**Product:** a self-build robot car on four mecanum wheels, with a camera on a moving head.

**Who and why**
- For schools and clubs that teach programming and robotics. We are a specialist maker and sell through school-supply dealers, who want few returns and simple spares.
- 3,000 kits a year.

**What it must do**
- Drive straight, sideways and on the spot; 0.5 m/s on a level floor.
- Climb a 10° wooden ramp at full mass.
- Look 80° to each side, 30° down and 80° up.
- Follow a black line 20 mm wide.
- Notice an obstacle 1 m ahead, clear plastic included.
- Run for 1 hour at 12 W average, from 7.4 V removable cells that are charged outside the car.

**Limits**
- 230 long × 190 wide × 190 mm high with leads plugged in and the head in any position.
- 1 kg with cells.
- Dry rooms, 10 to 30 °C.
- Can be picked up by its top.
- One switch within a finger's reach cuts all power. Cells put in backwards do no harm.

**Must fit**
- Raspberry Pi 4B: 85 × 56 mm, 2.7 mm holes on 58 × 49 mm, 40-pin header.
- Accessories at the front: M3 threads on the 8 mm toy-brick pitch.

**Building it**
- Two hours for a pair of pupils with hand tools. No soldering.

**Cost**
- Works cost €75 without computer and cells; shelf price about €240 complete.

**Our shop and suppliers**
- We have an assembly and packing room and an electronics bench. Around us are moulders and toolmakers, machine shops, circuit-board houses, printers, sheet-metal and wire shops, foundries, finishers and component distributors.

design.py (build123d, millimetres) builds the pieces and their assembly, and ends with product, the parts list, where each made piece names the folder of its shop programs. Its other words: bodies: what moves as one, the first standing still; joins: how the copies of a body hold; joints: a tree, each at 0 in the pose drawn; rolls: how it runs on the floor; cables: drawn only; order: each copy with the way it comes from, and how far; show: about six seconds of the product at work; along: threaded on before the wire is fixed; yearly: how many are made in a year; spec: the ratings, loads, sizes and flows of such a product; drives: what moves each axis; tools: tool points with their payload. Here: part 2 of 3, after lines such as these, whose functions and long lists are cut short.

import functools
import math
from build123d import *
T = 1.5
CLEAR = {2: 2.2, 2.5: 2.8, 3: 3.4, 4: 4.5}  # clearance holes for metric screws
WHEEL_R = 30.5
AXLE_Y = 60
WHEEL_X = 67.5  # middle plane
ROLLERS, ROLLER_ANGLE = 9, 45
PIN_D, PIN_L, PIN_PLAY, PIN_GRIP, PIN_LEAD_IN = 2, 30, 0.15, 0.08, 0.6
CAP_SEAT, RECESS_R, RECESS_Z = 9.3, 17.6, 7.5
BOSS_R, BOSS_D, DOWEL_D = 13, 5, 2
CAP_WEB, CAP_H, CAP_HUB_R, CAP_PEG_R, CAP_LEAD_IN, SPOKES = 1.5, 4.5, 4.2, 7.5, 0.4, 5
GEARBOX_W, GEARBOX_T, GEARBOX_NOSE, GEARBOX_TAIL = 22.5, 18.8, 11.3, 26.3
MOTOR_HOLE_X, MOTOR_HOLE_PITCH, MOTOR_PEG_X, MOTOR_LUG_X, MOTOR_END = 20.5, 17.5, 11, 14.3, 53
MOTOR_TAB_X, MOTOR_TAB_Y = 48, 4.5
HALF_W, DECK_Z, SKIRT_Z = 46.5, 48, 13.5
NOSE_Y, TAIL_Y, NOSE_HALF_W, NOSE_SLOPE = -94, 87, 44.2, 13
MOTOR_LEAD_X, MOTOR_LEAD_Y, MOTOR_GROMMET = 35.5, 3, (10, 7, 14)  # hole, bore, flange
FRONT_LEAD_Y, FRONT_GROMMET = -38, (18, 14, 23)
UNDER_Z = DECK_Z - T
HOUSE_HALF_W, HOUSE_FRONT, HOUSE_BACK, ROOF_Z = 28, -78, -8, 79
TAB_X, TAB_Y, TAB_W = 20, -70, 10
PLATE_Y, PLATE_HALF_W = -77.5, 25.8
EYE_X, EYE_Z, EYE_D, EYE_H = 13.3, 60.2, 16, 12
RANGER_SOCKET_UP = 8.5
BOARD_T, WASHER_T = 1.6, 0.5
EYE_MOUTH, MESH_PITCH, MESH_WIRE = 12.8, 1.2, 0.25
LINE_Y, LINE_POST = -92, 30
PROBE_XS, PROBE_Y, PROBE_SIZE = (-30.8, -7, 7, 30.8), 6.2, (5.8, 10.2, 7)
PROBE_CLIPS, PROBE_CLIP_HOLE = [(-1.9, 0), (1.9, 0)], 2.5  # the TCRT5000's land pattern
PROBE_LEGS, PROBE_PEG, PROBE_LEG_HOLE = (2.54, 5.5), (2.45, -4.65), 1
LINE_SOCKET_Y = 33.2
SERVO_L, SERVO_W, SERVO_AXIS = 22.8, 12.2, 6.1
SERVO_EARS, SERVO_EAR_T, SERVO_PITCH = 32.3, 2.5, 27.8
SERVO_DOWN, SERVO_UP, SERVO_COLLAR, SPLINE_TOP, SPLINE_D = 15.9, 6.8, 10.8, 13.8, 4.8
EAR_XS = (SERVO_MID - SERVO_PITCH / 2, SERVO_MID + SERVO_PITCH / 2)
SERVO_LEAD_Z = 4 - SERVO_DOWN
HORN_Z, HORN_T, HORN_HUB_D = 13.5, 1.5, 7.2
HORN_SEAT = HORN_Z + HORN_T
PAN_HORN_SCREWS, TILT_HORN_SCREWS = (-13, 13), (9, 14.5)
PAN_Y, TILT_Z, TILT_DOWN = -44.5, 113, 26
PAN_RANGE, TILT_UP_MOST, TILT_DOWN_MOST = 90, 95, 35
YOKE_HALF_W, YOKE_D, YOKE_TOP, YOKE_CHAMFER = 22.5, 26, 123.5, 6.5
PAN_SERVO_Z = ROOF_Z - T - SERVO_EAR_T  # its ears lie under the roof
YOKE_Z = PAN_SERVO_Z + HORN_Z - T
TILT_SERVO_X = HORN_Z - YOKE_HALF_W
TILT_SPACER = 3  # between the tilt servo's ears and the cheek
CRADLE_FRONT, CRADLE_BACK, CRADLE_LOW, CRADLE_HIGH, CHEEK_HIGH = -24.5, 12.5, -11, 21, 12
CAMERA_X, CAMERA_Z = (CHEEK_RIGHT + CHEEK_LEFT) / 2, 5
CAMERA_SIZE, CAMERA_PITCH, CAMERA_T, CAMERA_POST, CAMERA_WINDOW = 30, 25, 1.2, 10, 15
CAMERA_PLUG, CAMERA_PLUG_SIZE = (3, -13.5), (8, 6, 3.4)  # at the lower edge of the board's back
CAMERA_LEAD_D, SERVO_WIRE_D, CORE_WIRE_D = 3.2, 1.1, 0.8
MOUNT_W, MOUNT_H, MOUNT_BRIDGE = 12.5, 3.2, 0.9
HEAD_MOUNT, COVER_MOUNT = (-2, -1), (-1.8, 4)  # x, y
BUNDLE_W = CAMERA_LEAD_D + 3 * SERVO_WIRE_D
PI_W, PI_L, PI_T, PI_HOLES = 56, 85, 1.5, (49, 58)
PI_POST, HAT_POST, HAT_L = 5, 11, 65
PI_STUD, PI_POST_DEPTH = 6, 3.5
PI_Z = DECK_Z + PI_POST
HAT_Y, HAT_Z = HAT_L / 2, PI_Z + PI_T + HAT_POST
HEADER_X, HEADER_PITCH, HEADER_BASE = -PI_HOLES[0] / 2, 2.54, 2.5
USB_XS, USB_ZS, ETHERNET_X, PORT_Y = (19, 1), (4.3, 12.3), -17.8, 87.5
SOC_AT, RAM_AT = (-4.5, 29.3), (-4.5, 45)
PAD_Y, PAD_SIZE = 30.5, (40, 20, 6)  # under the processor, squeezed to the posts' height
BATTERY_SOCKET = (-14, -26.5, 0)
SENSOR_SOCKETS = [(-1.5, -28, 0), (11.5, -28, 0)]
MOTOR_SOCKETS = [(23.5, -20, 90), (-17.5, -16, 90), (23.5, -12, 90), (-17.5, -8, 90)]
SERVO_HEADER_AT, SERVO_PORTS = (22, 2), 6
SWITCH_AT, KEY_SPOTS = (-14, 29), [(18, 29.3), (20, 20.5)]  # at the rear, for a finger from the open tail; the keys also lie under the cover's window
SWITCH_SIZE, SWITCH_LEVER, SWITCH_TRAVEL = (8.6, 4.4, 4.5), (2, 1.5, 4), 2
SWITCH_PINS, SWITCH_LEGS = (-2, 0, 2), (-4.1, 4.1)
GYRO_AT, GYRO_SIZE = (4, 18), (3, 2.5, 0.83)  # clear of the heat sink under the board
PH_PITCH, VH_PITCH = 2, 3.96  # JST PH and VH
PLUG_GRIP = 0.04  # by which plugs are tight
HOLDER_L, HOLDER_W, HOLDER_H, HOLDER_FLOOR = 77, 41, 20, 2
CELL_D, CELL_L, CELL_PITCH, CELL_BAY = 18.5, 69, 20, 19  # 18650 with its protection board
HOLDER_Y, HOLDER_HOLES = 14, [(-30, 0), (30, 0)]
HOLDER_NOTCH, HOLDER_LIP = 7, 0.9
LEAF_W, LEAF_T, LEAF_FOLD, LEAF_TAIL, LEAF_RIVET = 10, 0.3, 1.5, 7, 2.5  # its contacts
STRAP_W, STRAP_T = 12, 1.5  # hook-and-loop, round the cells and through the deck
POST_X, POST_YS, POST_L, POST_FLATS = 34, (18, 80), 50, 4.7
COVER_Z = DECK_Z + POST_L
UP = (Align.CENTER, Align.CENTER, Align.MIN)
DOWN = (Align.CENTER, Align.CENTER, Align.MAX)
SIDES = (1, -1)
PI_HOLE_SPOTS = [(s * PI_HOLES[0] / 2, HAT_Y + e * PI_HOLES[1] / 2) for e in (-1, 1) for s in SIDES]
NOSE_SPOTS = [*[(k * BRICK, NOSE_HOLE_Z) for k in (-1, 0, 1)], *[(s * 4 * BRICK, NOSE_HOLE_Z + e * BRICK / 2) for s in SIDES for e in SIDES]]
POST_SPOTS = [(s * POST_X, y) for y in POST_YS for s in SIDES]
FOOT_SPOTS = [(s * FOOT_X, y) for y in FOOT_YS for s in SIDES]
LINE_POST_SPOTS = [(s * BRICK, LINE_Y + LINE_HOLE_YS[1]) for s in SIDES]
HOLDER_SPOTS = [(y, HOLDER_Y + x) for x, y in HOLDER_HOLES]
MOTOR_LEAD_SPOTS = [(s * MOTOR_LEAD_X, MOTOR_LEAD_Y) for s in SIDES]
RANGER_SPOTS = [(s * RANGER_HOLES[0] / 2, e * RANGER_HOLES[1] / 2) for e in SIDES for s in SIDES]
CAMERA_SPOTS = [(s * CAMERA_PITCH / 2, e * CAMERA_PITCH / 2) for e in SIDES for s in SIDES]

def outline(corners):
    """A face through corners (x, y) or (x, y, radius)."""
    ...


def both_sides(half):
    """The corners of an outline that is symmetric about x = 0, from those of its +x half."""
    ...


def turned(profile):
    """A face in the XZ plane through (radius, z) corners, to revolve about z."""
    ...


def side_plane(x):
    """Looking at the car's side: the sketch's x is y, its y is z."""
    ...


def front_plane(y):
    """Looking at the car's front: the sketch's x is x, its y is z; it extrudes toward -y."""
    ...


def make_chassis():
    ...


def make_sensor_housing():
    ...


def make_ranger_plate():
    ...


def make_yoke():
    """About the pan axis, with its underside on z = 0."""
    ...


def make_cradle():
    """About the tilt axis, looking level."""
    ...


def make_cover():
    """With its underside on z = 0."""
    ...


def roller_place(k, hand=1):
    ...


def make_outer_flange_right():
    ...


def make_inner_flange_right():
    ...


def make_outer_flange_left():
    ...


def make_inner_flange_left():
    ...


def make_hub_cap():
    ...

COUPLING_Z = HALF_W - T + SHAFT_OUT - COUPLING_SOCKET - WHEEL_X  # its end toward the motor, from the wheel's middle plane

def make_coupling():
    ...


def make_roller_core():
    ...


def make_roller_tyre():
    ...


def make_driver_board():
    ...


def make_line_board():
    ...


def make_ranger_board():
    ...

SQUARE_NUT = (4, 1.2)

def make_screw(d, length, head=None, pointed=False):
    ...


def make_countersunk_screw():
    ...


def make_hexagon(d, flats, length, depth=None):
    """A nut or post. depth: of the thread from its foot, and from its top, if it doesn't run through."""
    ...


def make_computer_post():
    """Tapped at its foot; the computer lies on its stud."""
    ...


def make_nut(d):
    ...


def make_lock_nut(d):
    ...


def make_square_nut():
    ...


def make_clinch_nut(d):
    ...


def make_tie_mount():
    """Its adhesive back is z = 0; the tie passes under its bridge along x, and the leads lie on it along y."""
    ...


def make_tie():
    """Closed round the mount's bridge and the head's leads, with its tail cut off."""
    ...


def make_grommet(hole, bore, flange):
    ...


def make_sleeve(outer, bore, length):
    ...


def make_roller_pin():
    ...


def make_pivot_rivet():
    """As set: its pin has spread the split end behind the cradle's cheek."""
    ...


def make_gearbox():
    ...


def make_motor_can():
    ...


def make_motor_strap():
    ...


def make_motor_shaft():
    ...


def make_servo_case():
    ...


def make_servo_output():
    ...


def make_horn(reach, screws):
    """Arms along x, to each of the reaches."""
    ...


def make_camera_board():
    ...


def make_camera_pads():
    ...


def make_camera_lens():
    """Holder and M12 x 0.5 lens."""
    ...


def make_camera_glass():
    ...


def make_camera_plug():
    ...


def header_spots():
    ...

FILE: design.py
def make_computer_board():
    with BuildPart() as board:
        with BuildSketch():
            with Locations((0, PI_L / 2)):
                RectangleRounded(PI_W, PI_L, 3)
            with Locations(*PI_HOLE_SPOTS):
                Circle(1.35, mode=Mode.SUBTRACT)
        extrude(amount=PI_T)
    return board.part


def make_computer_parts():
    """Chips, header, ribbon sockets and memory card."""
    with BuildPart() as parts:
        for (x, y), size in ((SOC_AT, (15, 15, 2.4)), (RAM_AT, (15, 10, 1.2)), ((4, 59), (8, 8, 1)), ((-11, 58.5), (6, 6, 1)), ((0, 4), (22, 3, 5.5)), ((16.5, 46.5), (22, 3, 5.5)),
                             ((HEADER_X, HAT_Y), (5, 50.8, HEADER_BASE)), ((22.5, 54), (14, 7, 6))):
            with Locations((x, y, PI_T)):
                Box(*size, align=UP)
        with Locations(*[(x, y, PI_T + HEADER_BASE) for x, y in header_spots()]):
            Box(0.64, 0.64, 6, align=UP)
        with Locations((0, 5.5, 0)):
            Box(12, 16, 1.4, align=DOWN)
    return parts.part


def make_computer_ports():
    with BuildPart() as ports:
        for x in USB_XS:
            with Locations((x, PORT_Y - 8.7, PI_T)):
                Box(14.5, 17.4, 16, align=UP)
            for z in USB_ZS:  # USB-A, 12.5 x 5.1
                with Locations((x, PORT_Y, PI_T + z)):
                    Box(12.5, 18, 5.1, mode=Mode.SUBTRACT)
                    with Locations((0, -5, 1.1)):
                        Box(11, 8.6, 1.8)
        with Locations((ETHERNET_X, PORT_Y - 10.6, PI_T)):
            Box(16, 21.2, 13.5, align=UP)
        with Locations((ETHERNET_X, PORT_Y, PI_T + 7.5)):
            Box(11.8, 26, 8, mode=Mode.SUBTRACT)
        for y, wide in ((11.2, 9), (26, 6.5), (39.5, 6.5)):  # USB-C and two micro HDMI
            with BuildSketch(side_plane(PI_W / 2 + 1)):
                with Locations((y, PI_T + 1.6)):
                    RectangleRounded(wide, 3.2, 1.2)
                    RectangleRounded(wide - 0.7, 2.5, 0.9, mode=Mode.SUBTRACT)
            extrude(amount=-7.4)
        with Locations((-14, 12, PI_T)):
            Box(11, 13, 1.7, align=UP)  # radio shield
    return ports.part


def make_heat_sink():
    with BuildPart() as sink:
        Box(14, 14, 5.5, align=UP)
        with Locations((0, 0, 1.5)):
            with GridLocations(2.6, 1, 5, 1):
                Box(1.6, 14, 4, align=UP, mode=Mode.SUBTRACT)
    return sink.part


def make_thermal_pad():
    """As squeezed between the deck and the computer; it presses on both."""
    with BuildPart() as pad:
        Box(*PAD_SIZE[:2], PI_POST + 0.3, align=UP)
    return pad.part


def make_header_socket():
    """2 x 20 at 2.54, hanging from z = 0."""
    with BuildPart() as strip:
        Box(5, 50.8, HAT_POST - HEADER_BASE, align=DOWN)
        with BuildSketch(Plane.XY.offset(HEADER_BASE - HAT_POST)):
            with GridLocations(HEADER_PITCH, HEADER_PITCH, 2, 20):
                Rectangle(0.7, 0.7)
        extrude(amount=6.5, mode=Mode.SUBTRACT)
    return strip.part


USB_PLUG_Y, USB_PLUG_TOP = 8.5, 16  # where its lead leaves


def make_usb_plug():
    """Right-angle USB-A plug, about the middle of the port's mouth."""
    with BuildPart() as plug:
        with Locations((0, -3.75, 0)):
            Box(12.5 + PLUG_GRIP, 9.5, 5.1)
            with Locations((0, -0.5, 1.1)):
                Box(11.2, 8.5, 2, mode=Mode.SUBTRACT)
        extrude(side_plane(-8) * outline([(1, -4.5, 1), (13, -4.5, 2), (13, 7, 1), (4, 7), (4, 4.5), (1, 4.5, 1)]), 16)
        with Locations((0, USB_PLUG_Y, 7)):
            Box(8, 7, USB_PLUG_TOP - 7, align=UP)
            with Locations(*[(0, s * 3.5, z) for s in SIDES for z in (2, 4.5, 7)]):
                Box(8, 1.6, 1, mode=Mode.SUBTRACT)  # ribs of the strain relief
    return plug.part


# ================================================================ bought: sockets, plugs and sensors; they stand on z = 0
def socket_size(ways, pitch):
    return (ways - 1) * pitch + 1.95 * pitch, 2.25 * pitch, 3 * pitch if pitch < 3 else 10


def plug_top(pitch):
    return socket_size(2, pitch)[2] + 2


@functools.cache
def make_socket(ways, pitch):
    long, wide, high = socket_size(ways, pitch)
    with BuildPart() as socket:
        Box(long, wide, high, align=UP)
        with Locations((0, 0, 1.5)):
            Box(long - 1.2, wide - 1.2, high, align=UP, mode=Mode.SUBTRACT)
            with Locations((0, wide / 2, 0)):
                Box(1.4, 2, high, align=UP, mode=Mode.SUBTRACT)  # keyway
    return socket.part


@functools.cache
def make_plug(ways, pitch):
    long, wide, high = socket_size(ways, pitch)
    with BuildPart() as plug:
        with Locations((0, 0, 1.5)):
            Box(long - 1.2 + PLUG_GRIP, wide - 1.2, high - 1.5, align=UP)
            chamfer(plug.edges().group_by(Axis.Z)[0], 0.3)
            with Locations((0, wide / 2 - 0.5, 0.5)):
                Box(1.2, 1, high - 2, align=UP)  # key
        with Locations((0, 0, high)):
            Box(long, wide - 1.2, plug_top(pitch) - high, align=UP)
    return plug.part


def make_ranger_socket():
    """Its pins come through the board into the slot of the ranger's plate."""
    with BuildPart() as socket:
        add(make_socket(4, PH_PITCH))
        with GridLocations(PH_PITCH, 1, 4, 1):
            Box(0.5, 0.5, 3.4, align=DOWN)
    return socket.part


def make_switch_body():
    long, wide, high = SWITCH_SIZE
    with BuildPart() as body:
        Box(long - 0.4, wide - 0.4, high, align=UP)
        with Locations((0, 0, high)):
            Box(long, wide, high - 0.8, align=DOWN)  # steel frame
            Box(SWITCH_LEVER[0] + SWITCH_TRAVEL + 0.2, SWITCH_LEVER[1] + 0.2, 1, align=DOWN, mode=Mode.SUBTRACT)
        with Locations(*[(x, 0, -1.2) for x in SWITCH_PINS]):
            Box(0.6, 0.4, 4)
        with Locations(*[(x, 0, -1) for x in SWITCH_LEGS]):
            Box(0.3, 1.1, 4)
    return body.part


def make_switch_lever():
    with BuildPart() as lever:
        with Locations((-SWITCH_TRAVEL / 2, 0, SWITCH_SIZE[2] - 0.95)):
            Box(*SWITCH_LEVER[:2], SWITCH_LEVER[2] + 0.95, align=UP)
    return lever.part


def make_gyro():
    with BuildPart() as gyro:
        Box(*GYRO_SIZE, align=UP)
    return gyro.part


def make_servo_header():
    with BuildPart() as header:
        Box(3 * HEADER_PITCH, SERVO_PORTS * HEADER_PITCH, HEADER_BASE, align=UP)
        with GridLocations(HEADER_PITCH, HEADER_PITCH, 3, SERVO_PORTS):
            Box(0.64, 0.64, HEADER_BASE + 6, align=UP)
    return header.part


SERVO_PLUG_H = 14


def make_servo_plug():
    with BuildPart() as plug:
        extrude(outline([(-3.8, -1.25), (3.8, -1.25), (3.8, 0.6), (3.2, 1.25), (-3.2, 1.25), (-3.8, 0.6)]), SERVO_PLUG_H)
        with GridLocations(HEADER_PITCH, 1, 3, 1):
            Box(0.64 - PLUG_GRIP, 0.64, 7, align=UP, mode=Mode.SUBTRACT)
    return plug.part


def make_transducer():
    mouth, wires = EYE_MOUTH / 2, round(EYE_MOUTH / MESH_PITCH) - 1
    with BuildPart() as can:
        revolve(turned([(0, 0), (EYE_D / 2, 0), (EYE_D / 2, EYE_H, 0.6), (mouth, EYE_H), (mouth, EYE_H - 4), (3.6, EYE_H - 4), (3.6, EYE_H - 2), (0.6, EYE_H - 3.4), (0, EYE_H - 3.4)]), Axis.Z)
        with BuildSketch(Plane.XY.offset(EYE_H - 1.5)):  # wire mesh
            with GridLocations(MESH_PITCH, 1, wires, 1):
                Rectangle(MESH_WIRE, EYE_D)
            with GridLocations(1, MESH_PITCH, 1, wires):
                Rectangle(EYE_D, MESH_WIRE)
            Circle(mouth + 0.5, mode=Mode.INTERSECT)
        extrude(amount=MESH_WIRE)
    return can.part


def make_probe():
    """TCRT5000: the emitter lies at the end with the cut corners; two clips and a peg locate it in the board."""
    (wide, long, high), cut = PROBE_SIZE, 1.65
    with BuildPart() as probe:
        extrude(outline(both_sides([(wide / 2, -long / 2), (wide / 2, long / 2 - cut), (wide / 2 - cut, long / 2)])), high)
        with Locations(*[(0, s * 2.3, high) for s in SIDES]):
            Hole(1.6, 1.5)  # emitter and receiver
        with Locations(*[(math.copysign(wide / 2 - 0.5, x), y) for x, y in PROBE_CLIPS]):
            Box(1, 1.4, BOARD_T + 0.9, align=DOWN)  # the clips' barbs are left off
        with Locations(PROBE_PEG):
            Cylinder(0.4, 1, align=DOWN)
        with GridLocations(*PROBE_LEGS, 2, 2):
            Box(0.5, 0.5, 3.5, align=DOWN)
    return probe.part


# ================================================================ bought: battery; the tray's back is z = 0, the cells lie along x
CELL_Z = HOLDER_FLOOR + CELL_D / 2
CELL_END, BAY_END = CELL_L / 2, HOLDER_L / 2 - 1.5  # where a cell meets its contacts, and where these are riveted
LEAF_RIVET_AT = [Location((e * BAY_END, s * CELL_PITCH / 2, CELL_Z), (0, 90 * e, 0)) for e in SIDES for s in SIDES]


def make_battery_tray():
    with BuildPart() as tray:
        with BuildSketch():
            RectangleRounded(HOLDER_L, HOLDER_W, 1)
        extrude(amount=HOLDER_H)
        with Locations(*[(0, s * (CELL_PITCH / 2), HOLDER_FLOOR) for s in SIDES]):
            Box(2 * BAY_END, CELL_BAY, HOLDER_H, align=UP, mode=Mode.SUBTRACT)
        with Locations((BAY_END - LEAF_T, 0, HOLDER_FLOOR)):
            Box(2 * LEAF_T, CELL_PITCH, HOLDER_H, align=UP, mode=Mode.SUBTRACT)  # takes the link between the cells
        with Locations(*LEAF_RIVET_AT):
            Cylinder(LEAF_RIVET / 2, HOLDER_L / 2 - BAY_END, align=UP, mode=Mode.SUBTRACT)
        with Locations((0, 0, HOLDER_H)):
            Box(HOLDER_L / 2, HOLDER_W, 2 * HOLDER_NOTCH, mode=Mode.SUBTRACT)  # room for fingers
        wall = (CELL_PITCH + CELL_BAY) / 2
        for s in SIDES:  # lips that snap over the cells
            for x in (-28, 22):
                extrude(side_plane(x) * outline([(s * wall, CELL_Z + 2), (s * (wall - HOLDER_LIP), CELL_Z + 3.6), (s * wall, CELL_Z + 7)]), 6)
        with Locations(*[(x, y, HOLDER_FLOOR) for x, y in HOLDER_HOLES]):
            Cylinder(3.6, HOLDER_H, align=UP, mode=Mode.SUBTRACT)
            CounterSinkHole(1.6, 3.4, counter_sink_angle=90)
    return tray.part


def make_battery_contacts():
    """A folded bronze leaf at each end of each cell, which bends it back by 0.3. The leads are riveted to the two at -x; the two at +x are one strip."""
    back, fold, crest, top = BAY_END - LEAF_T, BAY_END - LEAF_FOLD, CELL_END - 0.3, CELL_Z + 2
    leaf = [(BAY_END, top), (BAY_END, HOLDER_FLOOR, 2 * LEAF_T), (fold, HOLDER_FLOOR, 2 * LEAF_T), (crest, CELL_Z, 2), (fold, CELL_Z + LEAF_TAIL), (fold + LEAF_T, CELL_Z + LEAF_TAIL),
            (crest + LEAF_T, CELL_Z, 2 - LEAF_T), (fold + LEAF_T, HOLDER_FLOOR + LEAF_T, LEAF_T), (back, HOLDER_FLOOR + LEAF_T, LEAF_T), (back, top)]
    with BuildPart() as contacts:
        with BuildSketch(*[front_plane(s * CELL_PITCH / 2) for s in SIDES]):
            add(outline(leaf))
            mirror(about=Plane.YZ)
        extrude(amount=LEAF_W / 2, both=True)
        with Locations((BAY_END - LEAF_T / 2, 0, top)):
            Box(LEAF_T, CELL_PITCH, LEAF_W, align=DOWN)
        with Locations(*LEAF_RIVET_AT):
            Cylinder(LEAF_RIVET / 2, HOLDER_L / 2 - BAY_END, align=UP)  # the rivets' heads are left off
    return contacts.part


def make_cell_strap():
    """Drawn tight over the deck, down the tray's sides and round both cells; its ends overlap under them."""
    half, crown = HOLDER_W / 2, CELL_Z + CELL_D / 2
    with BuildPart() as strap:
        with BuildSketch(side_plane(0)):
            inside = outline(both_sides([(half, -T, 0.4), (half, HOLDER_H - HOLDER_NOTCH + 0.5, 1), (half - 6, crown, CELL_D / 2)]))
            add(inside)
            offset(amount=STRAP_T)
            add(inside, mode=Mode.SUBTRACT)
            with Locations((0, crown + 1.5 * STRAP_T)):
                Rectangle(CELL_PITCH, STRAP_T)
        extrude(amount=STRAP_W / 2, both=True)
    return strap.part


def make_cell():
    with BuildPart() as cell:
        Cylinder(CELL_D / 2, CELL_L - 1.2, align=UP)
        chamfer(cell.edges().filter_by(GeomType.CIRCLE), 0.4)
        Cylinder(3.3, CELL_L, align=UP)
    return cell.part


# ================================================================ places
def at(origin, z=(0, 0, 1), x=None):
    return Location(Plane(origin, x_dir=x or ((1, 0, 0) if not z[0] else (0, 1, 0)), z_dir=z))


def spot(place, *point):
    return tuple((place * Pos(*point)).position)


def way(place, *direction):
    return tuple((place * Pos(*direction)).position - place.position)


FLIP = Rot(180, 0, 0)
WHEELS = [("front left", 1, -1, 10), ("front right", -1, -1, 0), ("rear left", 1, 1, 24), ("rear right", -1, 1, 0)]  # side, end, turn
HANDS = [-side * end for _, side, end, _ in WHEELS]  # seen from above, the top rollers form an X
WHEEL_AT = [at((side * WHEEL_X, end * AXLE_Y, WHEEL_R), (side, 0, 0), (0, 0, 1)) * Rot(0, 0, turn) for _, side, end, turn in WHEELS]
MOTOR_AT = [at((side * (HALF_W - T - GEARBOX_T), end * AXLE_Y, WHEEL_R), (side, 0, 0), (0, end, 0)) for _, side, end, _ in WHEELS]
MOTOR_BOLT_AT = [m * Pos(-MOTOR_HOLE_X, s * MOTOR_HOLE_PITCH / 2, 0) for m in MOTOR_AT for s in SIDES]
ROLLER_AT = [w * roller_place(k, hand) for w, hand in zip(WHEEL_AT, HANDS) for k in range(ROLLERS)]
PAN_SERVO_AT = Pos(0, PAN_Y, PAN_SERVO_Z) * Rot(0, 0, -90)
YOKE_AT = Pos(0, PAN_Y, YOKE_Z)
PAN_HORN_AT = Pos(0, PAN_Y, PAN_SERVO_Z)
TILT_HORN_AT = at((TILT_SERVO_X, PAN_Y, TILT_Z), (-1, 0, 0), (0, 0, -1))
HORN_BOLT_AT = [p * Pos(x, 0, 0) for p, xs in ((PAN_HORN_AT, PAN_HORN_SCREWS), (TILT_HORN_AT, TILT_HORN_SCREWS)) for x in xs]
CRADLE_AT = Pos(0, PAN_Y, TILT_Z) * Rot(TILT_DOWN, 0, 0)
TILT_SERVO_AT = CRADLE_AT * at((TILT_SERVO_X, 0, 0), (-1, 0, 0), (0, 1, 0))
CAMERA_AT = CRADLE_AT * at((CAMERA_X, CRADLE_FRONT - CAMERA_POST, CAMERA_Z), (0, -1, 0))
HEAD_MOUNT_AT = CRADLE_AT * Pos(*HEAD_MOUNT, SERVO_W / 2)
COVER_MOUNT_AT = Pos(*COVER_MOUNT, COVER_Z) * FLIP
RANGER_AT = at((0, PLATE_Y + T + WASHER_T, EYE_Z), (0, 1, 0), (-1, 0, 0))
RANGER_SOCKET_AT = RANGER_AT * Pos(0, RANGER_SOCKET_UP, BOARD_T)
LINE_AT = at((0, LINE_Y, UNDER_Z - LINE_POST), (0, 0, -1), (-1, 0, 0))
LINE_SOCKET_AT = LINE_AT * at((0, LINE_SOCKET_Y, BOARD_T + socket_size(4, PH_PITCH)[1] / 2), (0, 1, 0), (-1, 0, 0))
PI_AT = Pos(0, 0, PI_Z)
HAT_AT = Pos(0, HAT_Y, HAT_Z)
on_hat = lambda x, y, turn=0: HAT_AT * Pos(x, y, BOARD_T) * Rot(0, 0, turn)
SENSOR_SOCKET_AT = [on_hat(*p) for p in SENSOR_SOCKETS] + [LINE_SOCKET_AT, RANGER_SOCKET_AT]
SERVO_PLUG_AT = [on_hat(*SERVO_HEADER_AT) * Pos(0, (k - (SERVO_PORTS - 1) / 2) * HEADER_PITCH, HEADER_BASE) for k in (0, 1)]
USB_PLUG_AT = Pos(USB_XS[1], PORT_Y, PI_Z + PI_T + USB_ZS[1])
HOLDER_AT = at((0, HOLDER_Y, UNDER_Z), (0, 0, -1), (0, 1, 0))

if __name__ == "__main__":
    outer_right, inner_right, outer_left, inner_left = make_outer_flange_right(), make_inner_flange_right(), make_outer_flange_left(), make_inner_flange_left()
    tyre, core, pin, cap, coupling = make_roller_tyre(), make_roller_core(), make_roller_pin(), make_hub_cap(), make_coupling()
    gearbox, can, strap, shaft = make_gearbox(), make_motor_can(), make_motor_strap(), make_motor_shaft()
    servo, output, transducer, probe, cell, sunk = make_servo_case(), make_servo_output(), make_transducer(), make_probe(), make_cell(), make_countersunk_screw()
    washer, camera_post, servo_plug = make_sleeve(5, 2.2, WASHER_T), make_sleeve(3.5, 2, CAMERA_POST), make_servo_plug()
    clinch_nut, square_nut, computer_post, mount, tie = make_clinch_nut(3), make_square_nut(), make_computer_post(), make_tie_mount(), make_tie()
    assembly = Compound(children=[
        Location() * make_chassis(),  # Chassis-1
        Location() * make_sensor_housing(),  # Sensor housing-1
        Location() * make_ranger_plate(),  # Ranger plate-1
        YOKE_AT * make_yoke(),  # Yoke-1
        CRADLE_AT * make_cradle(),  # Cradle-1
        Pos(0, 0, COVER_Z) * make_cover(),  # Cover-1
        *[w * outer_right for w, hand in zip(WHEEL_AT, HANDS) if hand > 0],  # Outer flange right
        *[w * FLIP * inner_right for w, hand in zip(WHEEL_AT, HANDS) if hand > 0],  # Inner flange right
        *[w * outer_left for w, hand in zip(WHEEL_AT, HANDS) if hand < 0],  # Outer flange left
        *[w * FLIP * inner_left for w, hand in zip(WHEEL_AT, HANDS) if hand < 0],  # Inner flange left
        *[w * Pos(0, 0, CAP_SEAT) * cap for w in WHEEL_AT],  # Hub cap
        *[w * Pos(0, 0, COUPLING_Z) * coupling for w in WHEEL_AT],  # Coupling
        *[r * tyre for r in ROLLER_AT],  # Roller tyre
        *[r * core for r in ROLLER_AT],  # Roller core
        *[r * Pos(0, 0, -PIN_L / 2) * pin for r in ROLLER_AT],  # Roller pin
        *[w * Rot(0, 0, 45 + 90 * k) * Pos(BOSS_R, 0, -RECESS_Z) * FLIP * make_screw(2.2, 13, pointed=True) for w in WHEEL_AT for k in range(4)],  # Flange screw
        *[w * Pos(0, 0, CAP_SEAT + CAP_WEB) * make_screw(2.2, 30, pointed=True) for w in WHEEL_AT],  # Hub screw
        *[m * gearbox for m in MOTOR_AT],  # Gearbox
        *[m * can for m in MOTOR_AT],  # Motor
        *[m * strap for m in MOTOR_AT],  # Motor strap
        *[w * Pos(0, 0, HALF_W - T - GEARBOX_T - WHEEL_X) * shaft for w in WHEEL_AT],  # Motor shaft
        *[b * Pos(0, 0, GEARBOX_T + T) * make_screw(3, 25) for b in MOTOR_BOLT_AT],  # Motor screw
        *[b * FLIP * make_lock_nut(3) for b in MOTOR_BOLT_AT],  # Motor nut
        *[Pos(x, y, DECK_Z + T) * make_screw(3, 5) for x, y in FOOT_SPOTS],  # Foot screw
        *[Pos(x, y, UNDER_Z) * FLIP * clinch_nut for x, y in FOOT_SPOTS],  # Foot nut
        *[at((x, NOSE_Y + T, z), (0, 1, 0)) * clinch_nut for x, z in NOSE_SPOTS],  # Nose nut
        *[Pos(x, y, DECK_Z) * make_grommet(*MOTOR_GROMMET) for x, y in MOTOR_LEAD_SPOTS],  # Motor grommet
        Pos(0, FRONT_LEAD_Y, DECK_Z) * make_grommet(*FRONT_GROMMET),  # Front grommet-1
        *[Pos(s * TAB_X, TAB_Y, ROOF_Z) * make_screw(2.5, 5) for s in SIDES],  # Roof screw
        *[Pos(s * TAB_X, TAB_Y, ROOF_Z - 2 * T) * FLIP * make_clinch_nut(2.5) for s in SIDES],  # Roof nut
        RANGER_AT * make_ranger_board(),  # Ranger board-1
        *[RANGER_AT * Pos(s * EYE_X, 0, 0) * FLIP * transducer for s in SIDES],  # Transducer
        *[RANGER_AT * Pos(x, y, -WASHER_T) * washer for x, y in RANGER_SPOTS],  # Ranger washer
        *[RANGER_AT * Pos(x, y, -WASHER_T - T) * FLIP * make_screw(2, 6) for x, y in RANGER_SPOTS],  # Ranger screw
        *[RANGER_AT * Pos(x, y, BOARD_T) * make_nut(2) for x, y in RANGER_SPOTS],  # Ranger nut
        LINE_AT * make_line_board(),  # Line board-1
        *[LINE_AT * Pos(x, PROBE_Y, BOARD_T) * probe for x in PROBE_XS],  # Probe
        *[Pos(x, y, UNDER_Z - LINE_POST) * make_hexagon(4, 6, LINE_POST, 8) for x, y in LINE_POST_SPOTS],  # Line post
        *[Pos(x, y, DECK_Z) * make_screw(4, 6) for x, y in LINE_POST_SPOTS],  # Line screw
        *[Pos(x, y, UNDER_Z - LINE_POST - BOARD_T) * FLIP * make_screw(4, 6) for x, y in LINE_POST_SPOTS],  # Line screw
        *[p * servo for p in (PAN_SERVO_AT, TILT_SERVO_AT)],  # Servo case
        *[p * output for p in (PAN_HORN_AT, TILT_HORN_AT)],  # Servo output
        PAN_HORN_AT * make_horn((-16.5, 16.5), PAN_HORN_SCREWS),  # Pan horn-1
        TILT_HORN_AT * make_horn((18,), TILT_HORN_SCREWS),  # Tilt horn-1
        *[p * Pos(0, 0, HORN_SEAT) * make_screw(2, 5) for p in (PAN_HORN_AT, TILT_HORN_AT)],  # Spline screw
        *[p * Pos(0, 0, HORN_Z + HORN_T) * make_screw(2, 4) for p in HORN_BOLT_AT],  # Horn screw
        *[PAN_SERVO_AT * Pos(x, 0, SERVO_EAR_T + T) * make_screw(2, 6) for x in EAR_XS],  # Pan servo screw
        *[TILT_SERVO_AT * Pos(x, 0, SERVO_EAR_T) * make_sleeve(4, CLEAR[2], TILT_SPACER) for x in EAR_XS],  # Servo spacer
        *[TILT_SERVO_AT * Pos(x, 0, SERVO_EAR_T + TILT_SPACER + T) * make_screw(2, 10) for x in EAR_XS],  # Tilt servo screw
        *[p * Pos(x, 0, 0) * FLIP * square_nut for p in (PAN_SERVO_AT, TILT_SERVO_AT) for x in EAR_XS],  # Servo nut
        at((YOKE_HALF_W, PAN_Y, TILT_Z), (1, 0, 0)) * make_pivot_rivet(),  # Pivot rivet-1
        CAMERA_AT * make_camera_board(),  # Camera board-1
        CAMERA_AT * make_camera_pads(),  # Camera pads-1
        CAMERA_AT * make_camera_lens(),  # Camera lens-1
        CAMERA_AT * make_camera_glass(),  # Camera glass-1
        CAMERA_AT * make_camera_plug(),  # Camera plug-1
        *[CAMERA_AT * Pos(x, y, -CAMERA_POST) * camera_post for x, y in CAMERA_SPOTS],  # Camera post
        *[CAMERA_AT * Pos(x, y, -CAMERA_POST - T) * FLIP * make_screw(2, 5) for x, y in CAMERA_SPOTS],  # Camera screw
        *[CAMERA_AT * Pos(x, y, CAMERA_T) * make_screw(2, 5) for x, y in CAMERA_SPOTS],  # Camera screw
        PI_AT * make_computer_board(),  # Computer board-1
        PI_AT * make_computer_parts(),  # Computer parts-1
        PI_AT * make_computer_ports(),  # Computer ports-1
        PI_AT * Pos(*SOC_AT, PI_T + 2.4) * make_heat_sink(),  # Heat sink-1
        Pos(0, PAD_Y, DECK_Z) * make_thermal_pad(),  # Thermal pad-1
        *[Pos(x, y, DECK_Z) * computer_post for x, y in PI_HOLE_SPOTS],  # Computer post
        *[Pos(x, y, UNDER_Z) * FLIP * make_screw(2.5, 4) for x, y in PI_HOLE_SPOTS],  # Board screw
        *[Pos(x, y, PI_Z + PI_T) * make_hexagon(2.5, 5, HAT_POST) for x, y in PI_HOLE_SPOTS],  # Driver post
        *[Pos(x, y, HAT_Z + BOARD_T) * make_screw(2.5, 6) for x, y in PI_HOLE_SPOTS],  # Driver screw
        HAT_AT * make_driver_board(),  # Driver board-1
        HAT_AT * Pos(HEADER_X, 0, 0) * make_header_socket(),  # Header socket-1
        on_hat(*BATTERY_SOCKET) * make_socket(2, VH_PITCH),  # Battery socket-1
        on_hat(*BATTERY_SOCKET) * make_plug(2, VH_PITCH),  # Battery plug-1
        *[on_hat(*p) * make_socket(2, PH_PITCH) for p in MOTOR_SOCKETS],  # Motor socket
        *[on_hat(*p) * make_plug(2, PH_PITCH) for p in MOTOR_SOCKETS],  # Motor plug
        *[p * make_socket(4, PH_PITCH) for p in SENSOR_SOCKET_AT[:3]],  # Sensor socket
        RANGER_SOCKET_AT * make_ranger_socket(),  # Ranger socket-1
        *[p * make_plug(4, PH_PITCH) for p in SENSOR_SOCKET_AT],  # Sensor plug
        on_hat(*SERVO_HEADER_AT) * make_servo_header(),  # Servo header-1
        *[p * servo_plug for p in SERVO_PLUG_AT],  # Servo plug
        on_hat(*SWITCH_AT) * make_switch_body(),  # Switch body-1
        on_hat(*SWITCH_AT) * make_switch_lever(),  # Switch lever-1
        on_hat(*GYRO_AT) * make_gyro(),  # Gyro-1
        USB_PLUG_AT * make_usb_plug(),  # USB plug-1
        HOLDER_AT * make_battery_tray(),  # Battery tray-1
        HOLDER_AT * make_battery_contacts(),  # Battery contacts-1
        *[HOLDER_AT * at((s * (CELL_END - CELL_L), s * CELL_PITCH / 2, CELL_Z), (s, 0, 0)) * cell for s in SIDES],  # Cell
        HOLDER_AT * make_cell_strap(),  # Cell strap-1
        *[HOLDER_AT * Pos(x, y, HOLDER_FLOOR - 0.04) * sunk for x, y in HOLDER_HOLES],  # Holder screw
        *[Pos(x, y, DECK_Z) * clinch_nut for x, y in HOLDER_SPOTS],  # Holder nut
        *[Pos(x, y, DECK_Z) * make_hexagon(3, POST_FLATS, POST_L, 8) for x, y in POST_SPOTS],  # Cover post
        *[Pos(x, y, UNDER_Z) * FLIP * make_screw(3, 6) for x, y in POST_SPOTS],  # Post screw
        *[Pos(x, y, COVER_Z + T) * make_screw(3, 6, (6.5, 1.6)) for x, y in POST_SPOTS],  # Cover screw
        *[p * mount for p in (HEAD_MOUNT_AT, COVER_MOUNT_AT)],  # Tie mount
        *[p * tie for p in (HEAD_MOUNT_AT, COVER_MOUNT_AT)],  # Cable tie
    ])


# ================================================================ product
def copies(name, first, last=None):
    return [f"{name}-{k}" for k in range(first, (last or first) + 1)]


def made(folder, material, finish, **more):
    return {"folder": folder, "material": material, "finish": finish, **more}


def bought(name, material, finish, grams, **more):
    return {"bought": name, "material": material, "finish": finish, "grams": grams, **more}


def thread(d, pitch, start, end, male=False):
    return {"male": male, "d": d, "pitch": pitch, "from": start, "to": end}


def post_threads(d, pitch, length, depth):
    return [thread(d, pitch, (0, 0, 0), (0, 0, depth)), thread(d, pitch, (0, 0, length), (0, 0, length - depth))]


ALUMINIUM, ANODISED, YELLOW = "aluminium 5052-H32", "#26272b anodised aluminium", "#f7c600 plastic"
GEARMOTOR = "TT gear motor 1:48, 3-6 V, 200 rpm, 1.2 A stalled, shaft and peg on one side"
SERVO = "hobby servo micro 9 g, 23 x 12 x 23, plastic gears, 180 deg, 5 V 0.7 A, 0.15 N m"
CAMERA = "USB camera module 30 x 30, 640 x 480, M12 lens, 5 V 0.15 A"
COMPUTER = "Raspberry Pi 4B 8 GB single-board computer with memory card, 5 V 3 A"
SWITCH = "slide switch SPDT, 8.6 x 4.4, 2 mm travel, lever 4"
HOLDER = "battery holder 2 x 18650 with leaf contacts, for protected cells, 77 x 41 x 20, 7.4 V 10 A, 18 AWG leads"
PIECES = {
    "Chassis": made("chassis", ALUMINIUM, ANODISED),
    "Sensor housing": made("sensor_housing", ALUMINIUM, ANODISED),
    "Ranger plate": made("ranger_plate", ALUMINIUM, ANODISED),
    "Yoke": made("yoke", ALUMINIUM, ANODISED),

    "Cradle": made("cradle", ALUMINIUM, ANODISED),
    "Cover": made("cover", ALUMINIUM, ANODISED),
    "Outer flange right": made("outer_flange_right", "ABS", YELLOW),
    "Inner flange right": made("inner_flange_right", "ABS", YELLOW),
    "Outer flange left": made("outer_flange_left", "ABS", YELLOW),
    "Inner flange left": made("inner_flange_left", "ABS", YELLOW),
    "Hub cap": made("hub_cap", "ABS", "black plastic"),
    "Coupling": made("coupling", "acetal (POM)", "grey plastic"),
    "Roller tyre": made("roller_tyre", "TPE", "black rubber"),
    "Roller core": made("roller_core", "PA6", "black plastic"),
    "Driver board": made("driver_board", "FR4", "#15171a plastic"),
    "Line board": made("line_board", "FR4", "#15171a plastic"),
    "Ranger board": made("ranger_board", "FR4", "#15171a plastic"),
    "Roller pin": {"bought": f"ISO2338 {PIN_D}x{PIN_L}"},
    "Flange screw": {"bought": "TAPPING 2.2x13"},
    "Hub screw": {"bought": "TAPPING 2.2x30", "finish": "blackened steel"},
    "Motor screw": {"bought": "ISO7045 M3x25"},
    "Foot screw": {"bought": "ISO7045 M3x5", "finish": "blackened steel"},
    "Post screw": {"bought": "ISO7045 M3x6"},
    "Roof screw": {"bought": "ISO7045 M2.5x5", "finish": "blackened steel"},
    "Board screw": {"bought": "ISO7045 M2.5x4"},
    "Driver screw": {"bought": "ISO7045 M2.5x6"},
    "Line screw": {"bought": "ISO7045 M4x6"},
    "Ranger screw": {"bought": "ISO7045 M2x6"},
    "Pan servo screw": {"bought": "ISO7045 M2x6", "finish": "blackened steel"},
    "Tilt servo screw": {"bought": "ISO7045 M2x10"},
    "Camera screw": {"bought": "ISO7045 M2x5"},
    "Spline screw": {"bought": "ISO7045 M2x5"},
    "Horn screw": {"bought": "ISO7045 M2x4"},
    "Holder screw": {"bought": "ISO10642 M3x6"},
    "Cover screw": bought("wafer head screw M3 x 6, nickel plated", "steel", "nickel", 0.6, threads=[thread(3, 0.5, (0, 0, 0), (0, 0, -6), True)]),
    **{name: {"bought": "CLINCH M3"} for name in ("Foot nut", "Holder nut", "Nose nut")},
    "Motor nut": {"bought": "ISO10511 M3"},
    "Roof nut": {"bought": "CLINCH M2.5"},
    "Ranger nut": {"bought": "ISO4032 M2"},
    "Servo nut": bought("square nut DIN 562 M2, 4 x 4 x 1.2", "steel", "zinc steel", 0.12, threads=[thread(2, 0.4, (0, 0, 0), (0, 0, SQUARE_NUT[1]))]),  # the servo's case keeps it from turning
    "Motor grommet": bought("rubber grommet for a 10 mm hole, 10 x 7, 1.5 mm panel", "rubber", "black rubber", 0.68, flexible=True),
    "Front grommet": bought("rubber grommet for a 18 mm hole, 18 x 14, 1.5 mm panel", "rubber", "black rubber", 1.56, flexible=True),
    "Ranger washer": bought("nylon washer 2.2 x 5 x 0.5", "nylon", "black plastic", 0.01),
    "Servo spacer": bought("round spacer M2 x 3, bore 2.2, outside 4, nylon", "nylon", "black plastic", 0.03),
    "Pivot rivet": bought("nylon push rivet 3 x 7", "nylon", "black plastic", 0.1, set=True),  # drawn in one with its pin
    "Cover post": bought("brass pillar M3 x 50, tapped at both ends", "brass", "brass", 7.2, threads=post_threads(3, 0.5, POST_L, 8)),
    "Line post": bought("brass pillar M4 x 30, tapped at both ends", "brass", "brass", 6.3, threads=post_threads(4, 0.7, LINE_POST, 8)),
    "Camera post": bought("round standoff M2 x 10, female-female, brass", "brass", "brass", 0.55, threads=post_threads(2, 0.4, CAMERA_POST, CAMERA_POST / 2)),
    "Driver post": bought("hexagon standoff M2.5 x 11, tapped through, nylon", "nylon", "white plastic", 0.2, threads=[thread(2.5, 0.45, (0, 0, 0), (0, 0, HAT_POST))]),
    "Computer post": bought("male-female hexagon standoff M2.5 x 5 + 6, 5 across flats, nylon", "nylon", "white plastic", 0.13,
                            threads=[thread(2.5, 0.45, (0, 0, 0), (0, 0, PI_POST_DEPTH)), thread(2.5, 0.45, (0, 0, PI_POST), (0, 0, PI_POST + PI_STUD), True)]),
    "Tie mount": bought("self-adhesive cable tie mount 12.5 x 12.5 x 3.2, nylon", "nylon", "black plastic", 0.25),
    "Cable tie": bought("cable tie 2.5 x 100, nylon, 80 N", "pa66", "black plastic", 0.15, flexible=True),
    "Gearbox": bought(GEARMOTOR, "abs", "#1c1d28 plastic", 11),
    "Motor": bought(GEARMOTOR, "zinc steel", "zinc steel", 17),
    "Motor strap": bought(GEARMOTOR, "pc", "clear", 0.4, flexible=True),
    "Motor shaft": bought(GEARMOTOR, "nylon", "white plastic", 0.8),
    "Servo case": bought(SERVO, "pa6, glass-filled", "black plastic", 8.3),
    "Servo output": bought(SERVO, "pom", "white plastic", 0.7, threads=[thread(2, 0.4, (0, 0, SPLINE_TOP), (0, 0, SPLINE_TOP - 5))]),
    "Pan horn": bought("servo horn, two arms, 21 teeth", "nylon", "white plastic", 0.5),
    "Tilt horn": bought("servo horn, one arm, 21 teeth", "nylon", "white plastic", 0.4),
    "Camera board": bought(CAMERA, "FR4", "#1b1c20 plastic", 3),
    "Camera pads": bought(CAMERA, "copper", "gold", 0.05),
    "Camera lens": bought(CAMERA, "abs", "black plastic", 4.5),
    "Camera glass": bought(CAMERA, "glass", "#2a2f6b plastic", 0.06),
    "Camera plug": bought(CAMERA, "nylon", "white plastic", 0.4),
    "Computer board": bought(COMPUTER, "FR4", "#2c7a3f plastic", 20),
    "Computer parts": bought(COMPUTER, "pbt", "black plastic", 9),
    "Computer ports": bought(COMPUTER, "steel", "nickel", 17),
    "Heat sink": bought("heat sink 14 x 14 x 5.5 with thermal tape", "aluminium", "aluminium", 1.7),
    "Thermal pad": bought("soft thermal gap pad 40 x 20 x 6, 3 W/mK, adhesive on one side", "silicone", "grey rubber", 12),
    "Switch body": bought(SWITCH, "zinc steel", "zinc steel", 0.37),
    "Switch lever": bought(SWITCH, "pom", "black plastic", 0.04),
    "Gyro": bought("gyro and accelerometer chip LSM6DS3TR-C, 3 x 2.5 x 0.83, 3.3 V", "FR4", "black plastic", 0.01),
    "Header socket": bought("pin header, female 2x20, 2.54 mm pitch, 8.5 mm high, 3 A", "pbt", "black plastic", 3),
    "Servo header": bought("pin header, male 3x6, 2.54 mm pitch, 3 A", "pbt", "black plastic", 1.2),
    "Servo plug": bought("servo plug, 3 ways, 3 A", "pbt", "black plastic", 0.5),
    "Battery socket": bought("JST VH socket, 2 ways, 10 A", "nylon", "white plastic", 0.9),
    "Battery plug": bought("JST VH plug, 2 ways, 10 A", "nylon", "white plastic", 0.9),
    "Motor socket": bought("JST PH socket, 2 ways, 2 A", "nylon", "white plastic", 0.15),
    "Motor plug": bought("JST PH plug, 2 ways, 2 A", "nylon", "white plastic", 0.15),
    **{name: bought("JST PH socket, 4 ways, 2 A", "nylon", "white plastic", 0.25) for name in ("Sensor socket", "Ranger socket")},
    "Sensor plug": bought("JST PH plug, 4 ways, 2 A", "nylon", "white plastic", 0.25),
    "USB plug": bought("USB-A plug, right-angle, moulded on the camera's lead, 2 A", "pvc", "#2a2b30 plastic", 6),
    "Transducer": bought("ultrasonic transducer 16 x 12, 40 kHz", "aluminium", "aluminium", 2.2),
    "Probe": bought("reflective infrared sensor TCRT5000", "pc", "black plastic", 0.3),
    "Battery tray": bought(HOLDER, "PP", "black plastic", 13.2),
    "Battery contacts": bought(HOLDER, "phosphor bronze, nickel plated", "nickel", 3.3, flexible=True),
    "Cell strap": bought("hook-and-loop battery strap 12 x 180", "nylon webbing", "black fabric", 1.2, flexible=True),
    "Cell": bought("protected lithium-ion cell 18.5 x 69 (18650), 3.7 V 2500 mAh, trips at 10 A", "steel", "#4a3f9e plastic", 47),
}


def flanges(w):
    """The outer and inner flange of wheel w."""
    hand, number = "right" if HANDS[w] > 0 else "left", HANDS[:w + 1].count(HANDS[w])
    return f"Outer flange {hand}-{number}", f"Inner flange {hand}-{number}"


def rollers(w):
    return range(ROLLERS * w + 1, ROLLERS * (w + 1) + 1)


WHEEL_NAMES = [f"{name} wheel" for name, *_ in WHEELS]
CAMERA_COPIES = [f"Camera {part}-1" for part in ("board", "pads", "lens", "glass", "plug")]
BODIES = {
    "chassis": ["Chassis-1"],
    **{name: [*flanges(w), *[f"{part}-{w + 1}" for part in ("Hub cap", "Coupling", "Hub screw", "Motor shaft")], *copies("Flange screw", 4 * w + 1, 4 * w + 4),
              *[f"Roller pin-{n}" for n in rollers(w)]] for w, name in enumerate(WHEEL_NAMES)},
    **{f"roller {n}": [f"Roller tyre-{n}", f"Roller core-{n}"] for w in range(4) for n in rollers(w)},
    "yoke": ["Yoke-1", "Pan horn-1", "Tilt horn-1", "Pivot rivet-1", *copies("Servo output", 1, 2), *copies("Spline screw", 1, 2), *copies("Horn screw", 1, 4)],
    "cradle": ["Cradle-1", "Servo case-2", *copies("Servo spacer", 1, 2), *copies("Tilt servo screw", 1, 2), *copies("Servo nut", 3, 4), *CAMERA_COPIES, *copies("Camera post", 1, 4), *copies("Camera screw", 1, 8), "Tie mount-1", "Cable tie-1"],
    "switch lever": ["Switch lever-1"],
}
JOINTS = [
    *[{"name": name, "type": "hinge", "on": "chassis", "moves": name, "at": spot(WHEEL_AT[w], 0, 0, 0), "axis": [1, 0, 0]} for w, name in enumerate(WHEEL_NAMES)],
    {"name": "pan", "type": "hinge", "on": "chassis", "moves": "yoke", "at": [0, PAN_Y, YOKE_Z], "axis": [0, 0, 1], "range": [-PAN_RANGE, PAN_RANGE]},
    {"name": "tilt", "type": "hinge", "on": "yoke", "moves": "cradle", "at": [0, PAN_Y, TILT_Z], "axis": [1, 0, 0], "range": [-TILT_UP_MOST - TILT_DOWN, TILT_DOWN_MOST - TILT_DOWN]},
    {"name": "power switch", "type": "slide", "on": "chassis", "moves": "switch lever", "at": spot(on_hat(*SWITCH_AT), 0, 0, SWITCH_SIZE[2]), "axis": [1, 0, 0], "range": [0, SWITCH_TRAVEL],
     "holds_by": ["Switch lever-1", "Switch body-1"]},
    *[{"name": f"roller {n}", "type": "hinge", "on": name, "moves": f"roller {n}", "at": spot(ROLLER_AT[n - 1], 0, 0, 0), "axis": way(ROLLER_AT[n - 1], 0, 0, 1)}
      for w, name in enumerate(WHEEL_NAMES) for n in rollers(w)],
]
DRIVER_SOCKETS = ["Header socket-1", "Servo header-1", "Battery socket-1", *copies("Motor socket", 1, 4), *copies("Sensor socket", 1, 2)]
GROMMETS = [*copies("Motor grommet", 1, 2), "Front grommet-1"]
JOINS = [
    *[[f"Roller tyre-{n}", f"Roller core-{n}", "overmould"] for w in range(4) for n in rollers(w)],
    *[[part, "Driver board-1", "solder"] for part in (*DRIVER_SOCKETS, "Switch body-1", "Gyro-1")],
    *[[part, "Line board-1", "solder"] for part in (*copies("Probe", 1, 4), "Sensor socket-3")],
    *[[part, "Ranger board-1", "solder"] for part in (*copies("Transducer", 1, 2), "Ranger socket-1")],
    *[[f"{kind} plug-{k}", f"{kind} socket-{k}", "press"] for kind, count in (("Battery", 1), ("Motor", 4), ("Sensor", 3)) for k in range(1, count + 1)],  # plugs hold by their contacts and ribs, and pull out by hand
    ["Sensor plug-4", "Ranger socket-1", "press"],
    *[[plug, "Servo header-1", "press"] for plug in copies("Servo plug", 1, 2)],  # held by their contacts
    *[[cell, "Battery tray-1", "snap"] for cell in copies("Cell", 1, 2)],
    *[[f"Computer {part}-1", "Computer board-1", "solder"] for part in ("ports", "parts")],
    *[[f"Camera {part}-1", "Camera board-1", "solder"] for part in ("pads", "plug")],  # the pads are the board's own copper, and the plug sits in a soldered socket
    ["Camera lens-1", "Camera board-1", "glue"],  # the holder is screwed to the board, and the lens turns in it to focus
    ["Camera glass-1", "Camera lens-1", "glue"],
    ["USB plug-1", "Computer ports-1", "press"],  # held by the port's springs
    ["Pivot rivet-1", "Yoke-1", "press"],
    *[[nut, "Chassis-1", "press"] for nut in (*copies("Foot nut", 1, 4), *copies("Holder nut", 1, 2), *copies("Nose nut", 1, 7))],  # clinched after anodising
    *[[nut, "Ranger plate-1", "press"] for nut in copies("Roof nut", 1, 2)],
    *[[grommet, "Chassis-1", "snap"] for grommet in GROMMETS],
    ["Heat sink-1", "Computer parts-1", "glue"],  # by its thermal tape
    ["Thermal pad-1", "Chassis-1", "glue"],  # leads the computer's heat into the chassis: 6 W raise its board by about 23 K
    ["Tie mount-1", "Servo case-2", "glue"],
    ["Tie mount-2", "Cover-1", "glue"],
    *[[f"Cable tie-{k}", f"Tie mount-{k}", "tie"] for k in (1, 2)],
    ["Cell strap-1", "Chassis-1", "tie"],
]


def lead(d, finish, corners):
    """A lead on the chassis that rounds off its corners as widely as they allow."""
    p = [Vector(q) for q in corners]
    legs = list(zip(p, p[1:]))
    points = [p[0], *[(a + b) / 2 for a, b in legs[1:-1]], p[-1]]
    return {"d": d, "finish": finish, "through": [["chassis", tuple(q), tuple((b - a).normalized())] for q, (a, b) in zip(points, legs)]}


def motor_wire(w, pole):
    _, side, end, _ = WHEELS[w]
    z, lane_x, lane_y = WHEEL_R + pole * MOTOR_TAB_Y, side * (MOTOR_LEAD_X - pole), MOTOR_LEAD_Y + 1.5 * end
    x, y, top = spot(on_hat(*MOTOR_SOCKETS[w]), pole * PH_PITCH / 2, 0, plug_top(PH_PITCH))
    tab, crest = (side * (HALF_W - T - GEARBOX_T), end * (AXLE_Y - MOTOR_TAB_X), z), top + 9 - pole + 1.5 * end
    return lead(1.3, "black pvc", [tab, (side * 25, lane_y, z), (lane_x, lane_y, z + 6), (lane_x, lane_y, crest), (x, y, crest), (x, y, top)])


def battery_wire(pole, finish):
    start = spot(HOLDER_AT, -HOLDER_L / 2, pole * CELL_PITCH / 2, CELL_Z)
    x, y, top = spot(on_hat(*BATTERY_SOCKET), pole * VH_PITCH / 2, 0, plug_top(VH_PITCH))
    lane = (1.5 * pole - 2.5, FRONT_LEAD_Y + 1)
    return lead(2, finish, [start, (*lane, start[2]), (*lane, DECK_Z + 8), (x + 13, -5, DECK_Z + 9), (x + 13, -5, top + 8.5), (x, y, top + 8.5), (x, y, top)])


def sensor_lead(far, socket, between, z):
    x, y, top = spot(SENSOR_SOCKET_AT[socket], 0, 0, plug_top(PH_PITCH))
    return lead(2.4, "black pvc", [spot(far, 0, 0, plug_top(PH_PITCH)), *between, (x + 13, -6, z), (x + 13, -6, top + 9), (x, y, top + 9), (x, y, top)])


def pan_servo_wire(k, finish):
    x, y, top = spot(SERVO_PLUG_AT[0], k * HEADER_PITCH, 0, SERVO_PLUG_H)
    between = [(0, -57, PAN_SERVO_Z + SERVO_LEAD_Z), (6, -57, 55), (19, -5, 62), (19, -5, 94)]
    return lead(SERVO_WIRE_D, finish, [spot(PAN_SERVO_AT, SERVO_AXIS - 1, SERVO_WIRE_D * k, SERVO_LEAD_Z), *[(px + SERVO_WIRE_D * k, py, pz) for px, py, pz in between],
                                       (x, y, between[-1][2]), (x, y, top)])


def on_cradle(point, direction):
    return ["cradle", spot(CRADLE_AT, *point), way(CRADLE_AT, *Vector(direction).normalized())]


def head_lead(d, finish, across, before, after):
    """A lead that passes both ties, across from their middle, and the free loop between them. before: its points on the cradle; after: its corners under the cover."""
    head, cover = spot(HEAD_MOUNT_AT, across, 0, MOUNT_H + d / 2), spot(COVER_MOUNT_AT, across, 0, MOUNT_H + d / 2)
    loop = ["yoke", tuple(Vector(HEAD_LOOP[0]) + Vector(across, 0, 0)), HEAD_LOOP[1]]
    rest = lead(d, finish, [cover, (cover[0], cover[1] + 12, cover[2]), *after])["through"]
    return {"d": d, "finish": finish, "through": [*before, ["cradle", head, way(CRADLE_AT, 0, 1, 0)], loop, *rest]}


def tilt_servo_wire(k, finish):
    """It turns forward round the servo's end, and comes back through the tie beside the camera's lead."""
    x, y, top = spot(SERVO_PLUG_AT[1], k * HEADER_PITCH, 0, SERVO_PLUG_H)
    step, exit_x = k * SERVO_WIRE_D, TILT_SERVO_X - SERVO_LEAD_Z
    before = [on_cradle((exit_x, SERVO_AXIS - 1, step), (0, 1, 0)), on_cradle((8, 11, step), (1, 0, 0)), on_cradle((13.3, 5, 1 + step), (0, -1, 0.3)),
              on_cradle((12 - step, -7, 6.5), (0, -1, 0.4)), on_cradle((5.8, -13.5 + step, 9.5), (-1, 0, 0.2))]
    return head_lead(SERVO_WIRE_D, finish, CAMERA_LEAD_D / 2 + step, before, [(4 + step, 42 - step, 94), (x, y + 12, 95), (x, y, 94), (x, y, top)])


def camera_core(k, finish):
    """From the plug under the camera's board, up behind it into the lead's jacket."""
    x, low = CAMERA_X + CAMERA_PLUG[0] + k, CAMERA_Z + CAMERA_PLUG[1] - CAMERA_PLUG_SIZE[1] / 2
    y = CRADLE_FRONT - CAMERA_POST + CAMERA_PLUG_SIZE[2] / 2
    return {"d": CORE_WIRE_D, "finish": finish, "through": [on_cradle((x, y, low), (0, 0, -1)), on_cradle((x, y + 3, low - 3), (0, 1, 0)), on_cradle((x, y + 6, low), (0, 0, 1)),
                                                            on_cradle(Vector(JACKET_START[0]) + Vector(k / 2, 0, 0), JACKET_START[1])]}


SERVO_WIRES = ((-1, "orange pvc"), (0, "red pvc"), (1, "brown pvc"))
CAMERA_CORES = ((-1.5, "red pvc"), (-0.5, "black pvc"), (0.5, "black pvc"), (1.5, "black pvc"))
JACKET_START = (1, -28.5, 1), (-0.2, 1, 1.3)  # on the cradle: place and direction
HEAD_LOOP = (16, -18, 108), (0, 0.45, -0.9)  # the middle of the free loop, which swings with the yoke
# Rails. VBAT, 7.4 V from two protected cells that are charged outside, 2 A usual, 4 A at full load and 8 A at most: 10 A holder, battery lead, 8 A fuse F1,
# transistor Q1 under slide switch SW1 (the stop, at the tail: it cuts everything), and transistor Q5 in series, which stays off if the cells go in the wrong way round.
# +5V, 3 A, from the step-down converter U1: the computer alone, by the 40-pin header (camera 0.15 A by its USB lead); its USB-C port is not used.
# +5VS, 3 A, from the step-down converter U2: two servos of 0.7 A each, two sensors of 0.1 A each, the lamps and U3. Both converters start at 6.0 V and stop under 5.1 V.
# +3V3, 0.15 A, from U3: the buzzer, the comparator U11, the gyro U12, and the controller U4, which makes all pulses, holds the heading by U12, reads VBAT and the highest motor current,
# and stops the motors on flat cells, after a second of stall or when commands cease.
# Wheel motors, pulse width held to 6 V: H-bridges U5 to U8 (from 4.5 V), each limited to the motor's 1.2 A, by 2 A sockets and the four motor leads. No brakes, no encoders.
# U11 takes that limit down whenever VBAT sags to 5.7 V, so that the motors never switch the computer off.
# Pan and tilt: servo ports 1 and 2, by their three-wire leads. Line sensor and ranger: the two I2C sockets (5V, GND, SDA, SCL; shifted to 5 V by Q3 and Q4), by four-core leads.
# The head's two leads are tied down on the tilt servo, by the tilt axis, and under the cover. Only the free loop of 80 mm between the ties moves, and it lets the head pan and tilt fully.
CABLES = [
    *[motor_wire(w, pole) for w in range(4) for pole in SIDES],
    battery_wire(-1, "red pvc"), battery_wire(1, "black pvc"),
    sensor_lead(LINE_SOCKET_AT, 0, [(2.5, FRONT_LEAD_Y - 2.5, spot(LINE_SOCKET_AT, 0, 0, 0)[2]), (2.5, FRONT_LEAD_Y - 2.5, 37), (3, FRONT_LEAD_Y - 2, DECK_Z + 9)], DECK_Z + 7),
    sensor_lead(RANGER_SOCKET_AT, 1, [(0, -59, EYE_Z + RANGER_SOCKET_UP), (19, -50, 68)], 64),
    *[pan_servo_wire(k, finish) for k, finish in SERVO_WIRES],
    *[tilt_servo_wire(k, finish) for k, finish in SERVO_WIRES],
    *[camera_core(k, finish) for k, finish in CAMERA_CORES],
    head_lead(CAMERA_LEAD_D, "black pvc", (CAMERA_LEAD_D - BUNDLE_W) / 2, [on_cradle(*JACKET_START), on_cradle((-2.5, -13.5, 13.5), (-0.15, 1, 0))],
              [(-16, 34, 92), (10, 66, 91), (USB_XS[1], PORT_Y + USB_PLUG_Y, 98), spot(USB_PLUG_AT, 0, USB_PLUG_Y, USB_PLUG_TOP)]),
]

ABOVE, BELOW = (0, 0, 1), (0, 0, -1)


def put(names, source=None, travel=40):
    names = [names] if isinstance(names, str) else names
    return {"put": names, "from": source, "travel": travel} if source else {"put": names}


def led(names, *path):
    return {"put": [names] if isinstance(names, str) else names, "path": path}


def group(name, *steps):
    return {"group": name, "steps": list(steps)}


def motor_steps(w):
    side = WHEELS[w][1]
    return [led([f"{part}-{w + 1}" for part in ("Gearbox", "Motor", "Motor strap", "Motor shaft")], (-10 * side, 0, 0), (0, 0, -45)),
            put(copies("Motor screw", 2 * w + 1, 2 * w + 2), (side, 0, 0), 30), put(copies("Motor nut", 2 * w + 1, 2 * w + 2), (-side, 0, 0), 8)]


def wheel_steps(w):
    out, back = (WHEELS[w][1], 0, 0), (-WHEELS[w][1], 0, 0)
    outer, inner = flanges(w)
    # the tyre is moulded over its core, not pushed on
    return [*[group(f"roller {n}", put(f"Roller core-{n}"), put(f"Roller tyre-{n}", way(ROLLER_AT[n - 1], 0, 0, 1), 30), put(f"Roller pin-{n}", way(ROLLER_AT[n - 1], 0, 0, 1), 32)) for n in rollers(w)],
            group(WHEEL_NAMES[w], put(inner), put([f"@roller {n}" for n in rollers(w)], out, 30), put(outer, out, 30),
                  put(copies("Flange screw", 4 * w + 1, 4 * w + 4), back, 25), put(f"Hub cap-{w + 1}", out, 12)),
            put(f"Coupling-{w + 1}", out, 15), put(f"@{WHEEL_NAMES[w]}", out, 30), put(f"Hub screw-{w + 1}", out, 40)]


AHEAD, BEHIND = way(CRADLE_AT, 0, -1, 0), way(CRADLE_AT, 0, 1, 0)
ORDER = [
    put("Chassis-1"),
    put(copies("Foot nut", 1, 4), BELOW), put(copies("Holder nut", 1, 2), ABOVE), put(copies("Nose nut", 1, 7), (0, 1, 0), 15),
    put(GROMMETS, ABOVE, 15),  # each is folded to go in, and springs open in its hole
    put(copies("Line post", 1, 2), BELOW), put(copies("Line screw", 1, 2), ABOVE, 15),
    put(copies("Computer post", 1, 4), ABOVE, 15), put(copies("Board screw", 1, 4), BELOW),
    put(copies("Cover post", 1, 4), ABOVE, 15), put(copies("Post screw", 1, 4), BELOW),
    group("ranger board", put("Ranger board-1"), put(copies("Transducer", 1, 2), (0, -1, 0), 10), put("Ranger socket-1", (0, 1, 0), 10)),
    group("ranger", put("Ranger plate-1"), put(copies("Roof nut", 1, 2), BELOW, 30), put(copies("Ranger screw", 1, 4), (0, -1, 0), 15), put(copies("Ranger washer", 1, 4), (0, 1, 0), 15),
          put("@ranger board", (0, 1, 0), 25), put(copies("Ranger nut", 1, 4), (0, 1, 0), 15), put("Sensor plug-4", (0, 1, 0), 15)),
    group("housing", put("Sensor housing-1"), put(["Servo case-1", "Servo output-1"], BELOW, 45), put(copies("Pan servo screw", 1, 2), ABOVE, 15), put(copies("Servo nut", 1, 2), BELOW, 35),
          put("@ranger", (0, -1, 0), 20), put(copies("Roof screw", 1, 2), ABOVE, 10)),
    *[step for w in range(4) for step in motor_steps(w)],
    put(["Battery tray-1", "Battery contacts-1"], BELOW), put(copies("Holder screw", 1, 2), BELOW),
    group("line sensor", put("Line board-1"), put([*copies("Probe", 1, 4), "Sensor socket-3"], BELOW, 10)),
    put("@line sensor", BELOW, 15), put(copies("Line screw", 3, 4), BELOW, 15), led("Sensor plug-3", (0, 8, 0), (0, 0, -15)),
    put("@housing", ABOVE, 20), put(copies("Foot screw", 1, 4), ABOVE),  # the battery's and the line sensor's plugs have come up through their grommet by now
    group("computer", put(["Computer board-1", "Computer parts-1", "Computer ports-1"]), put("Heat sink-1", ABOVE, 20)),
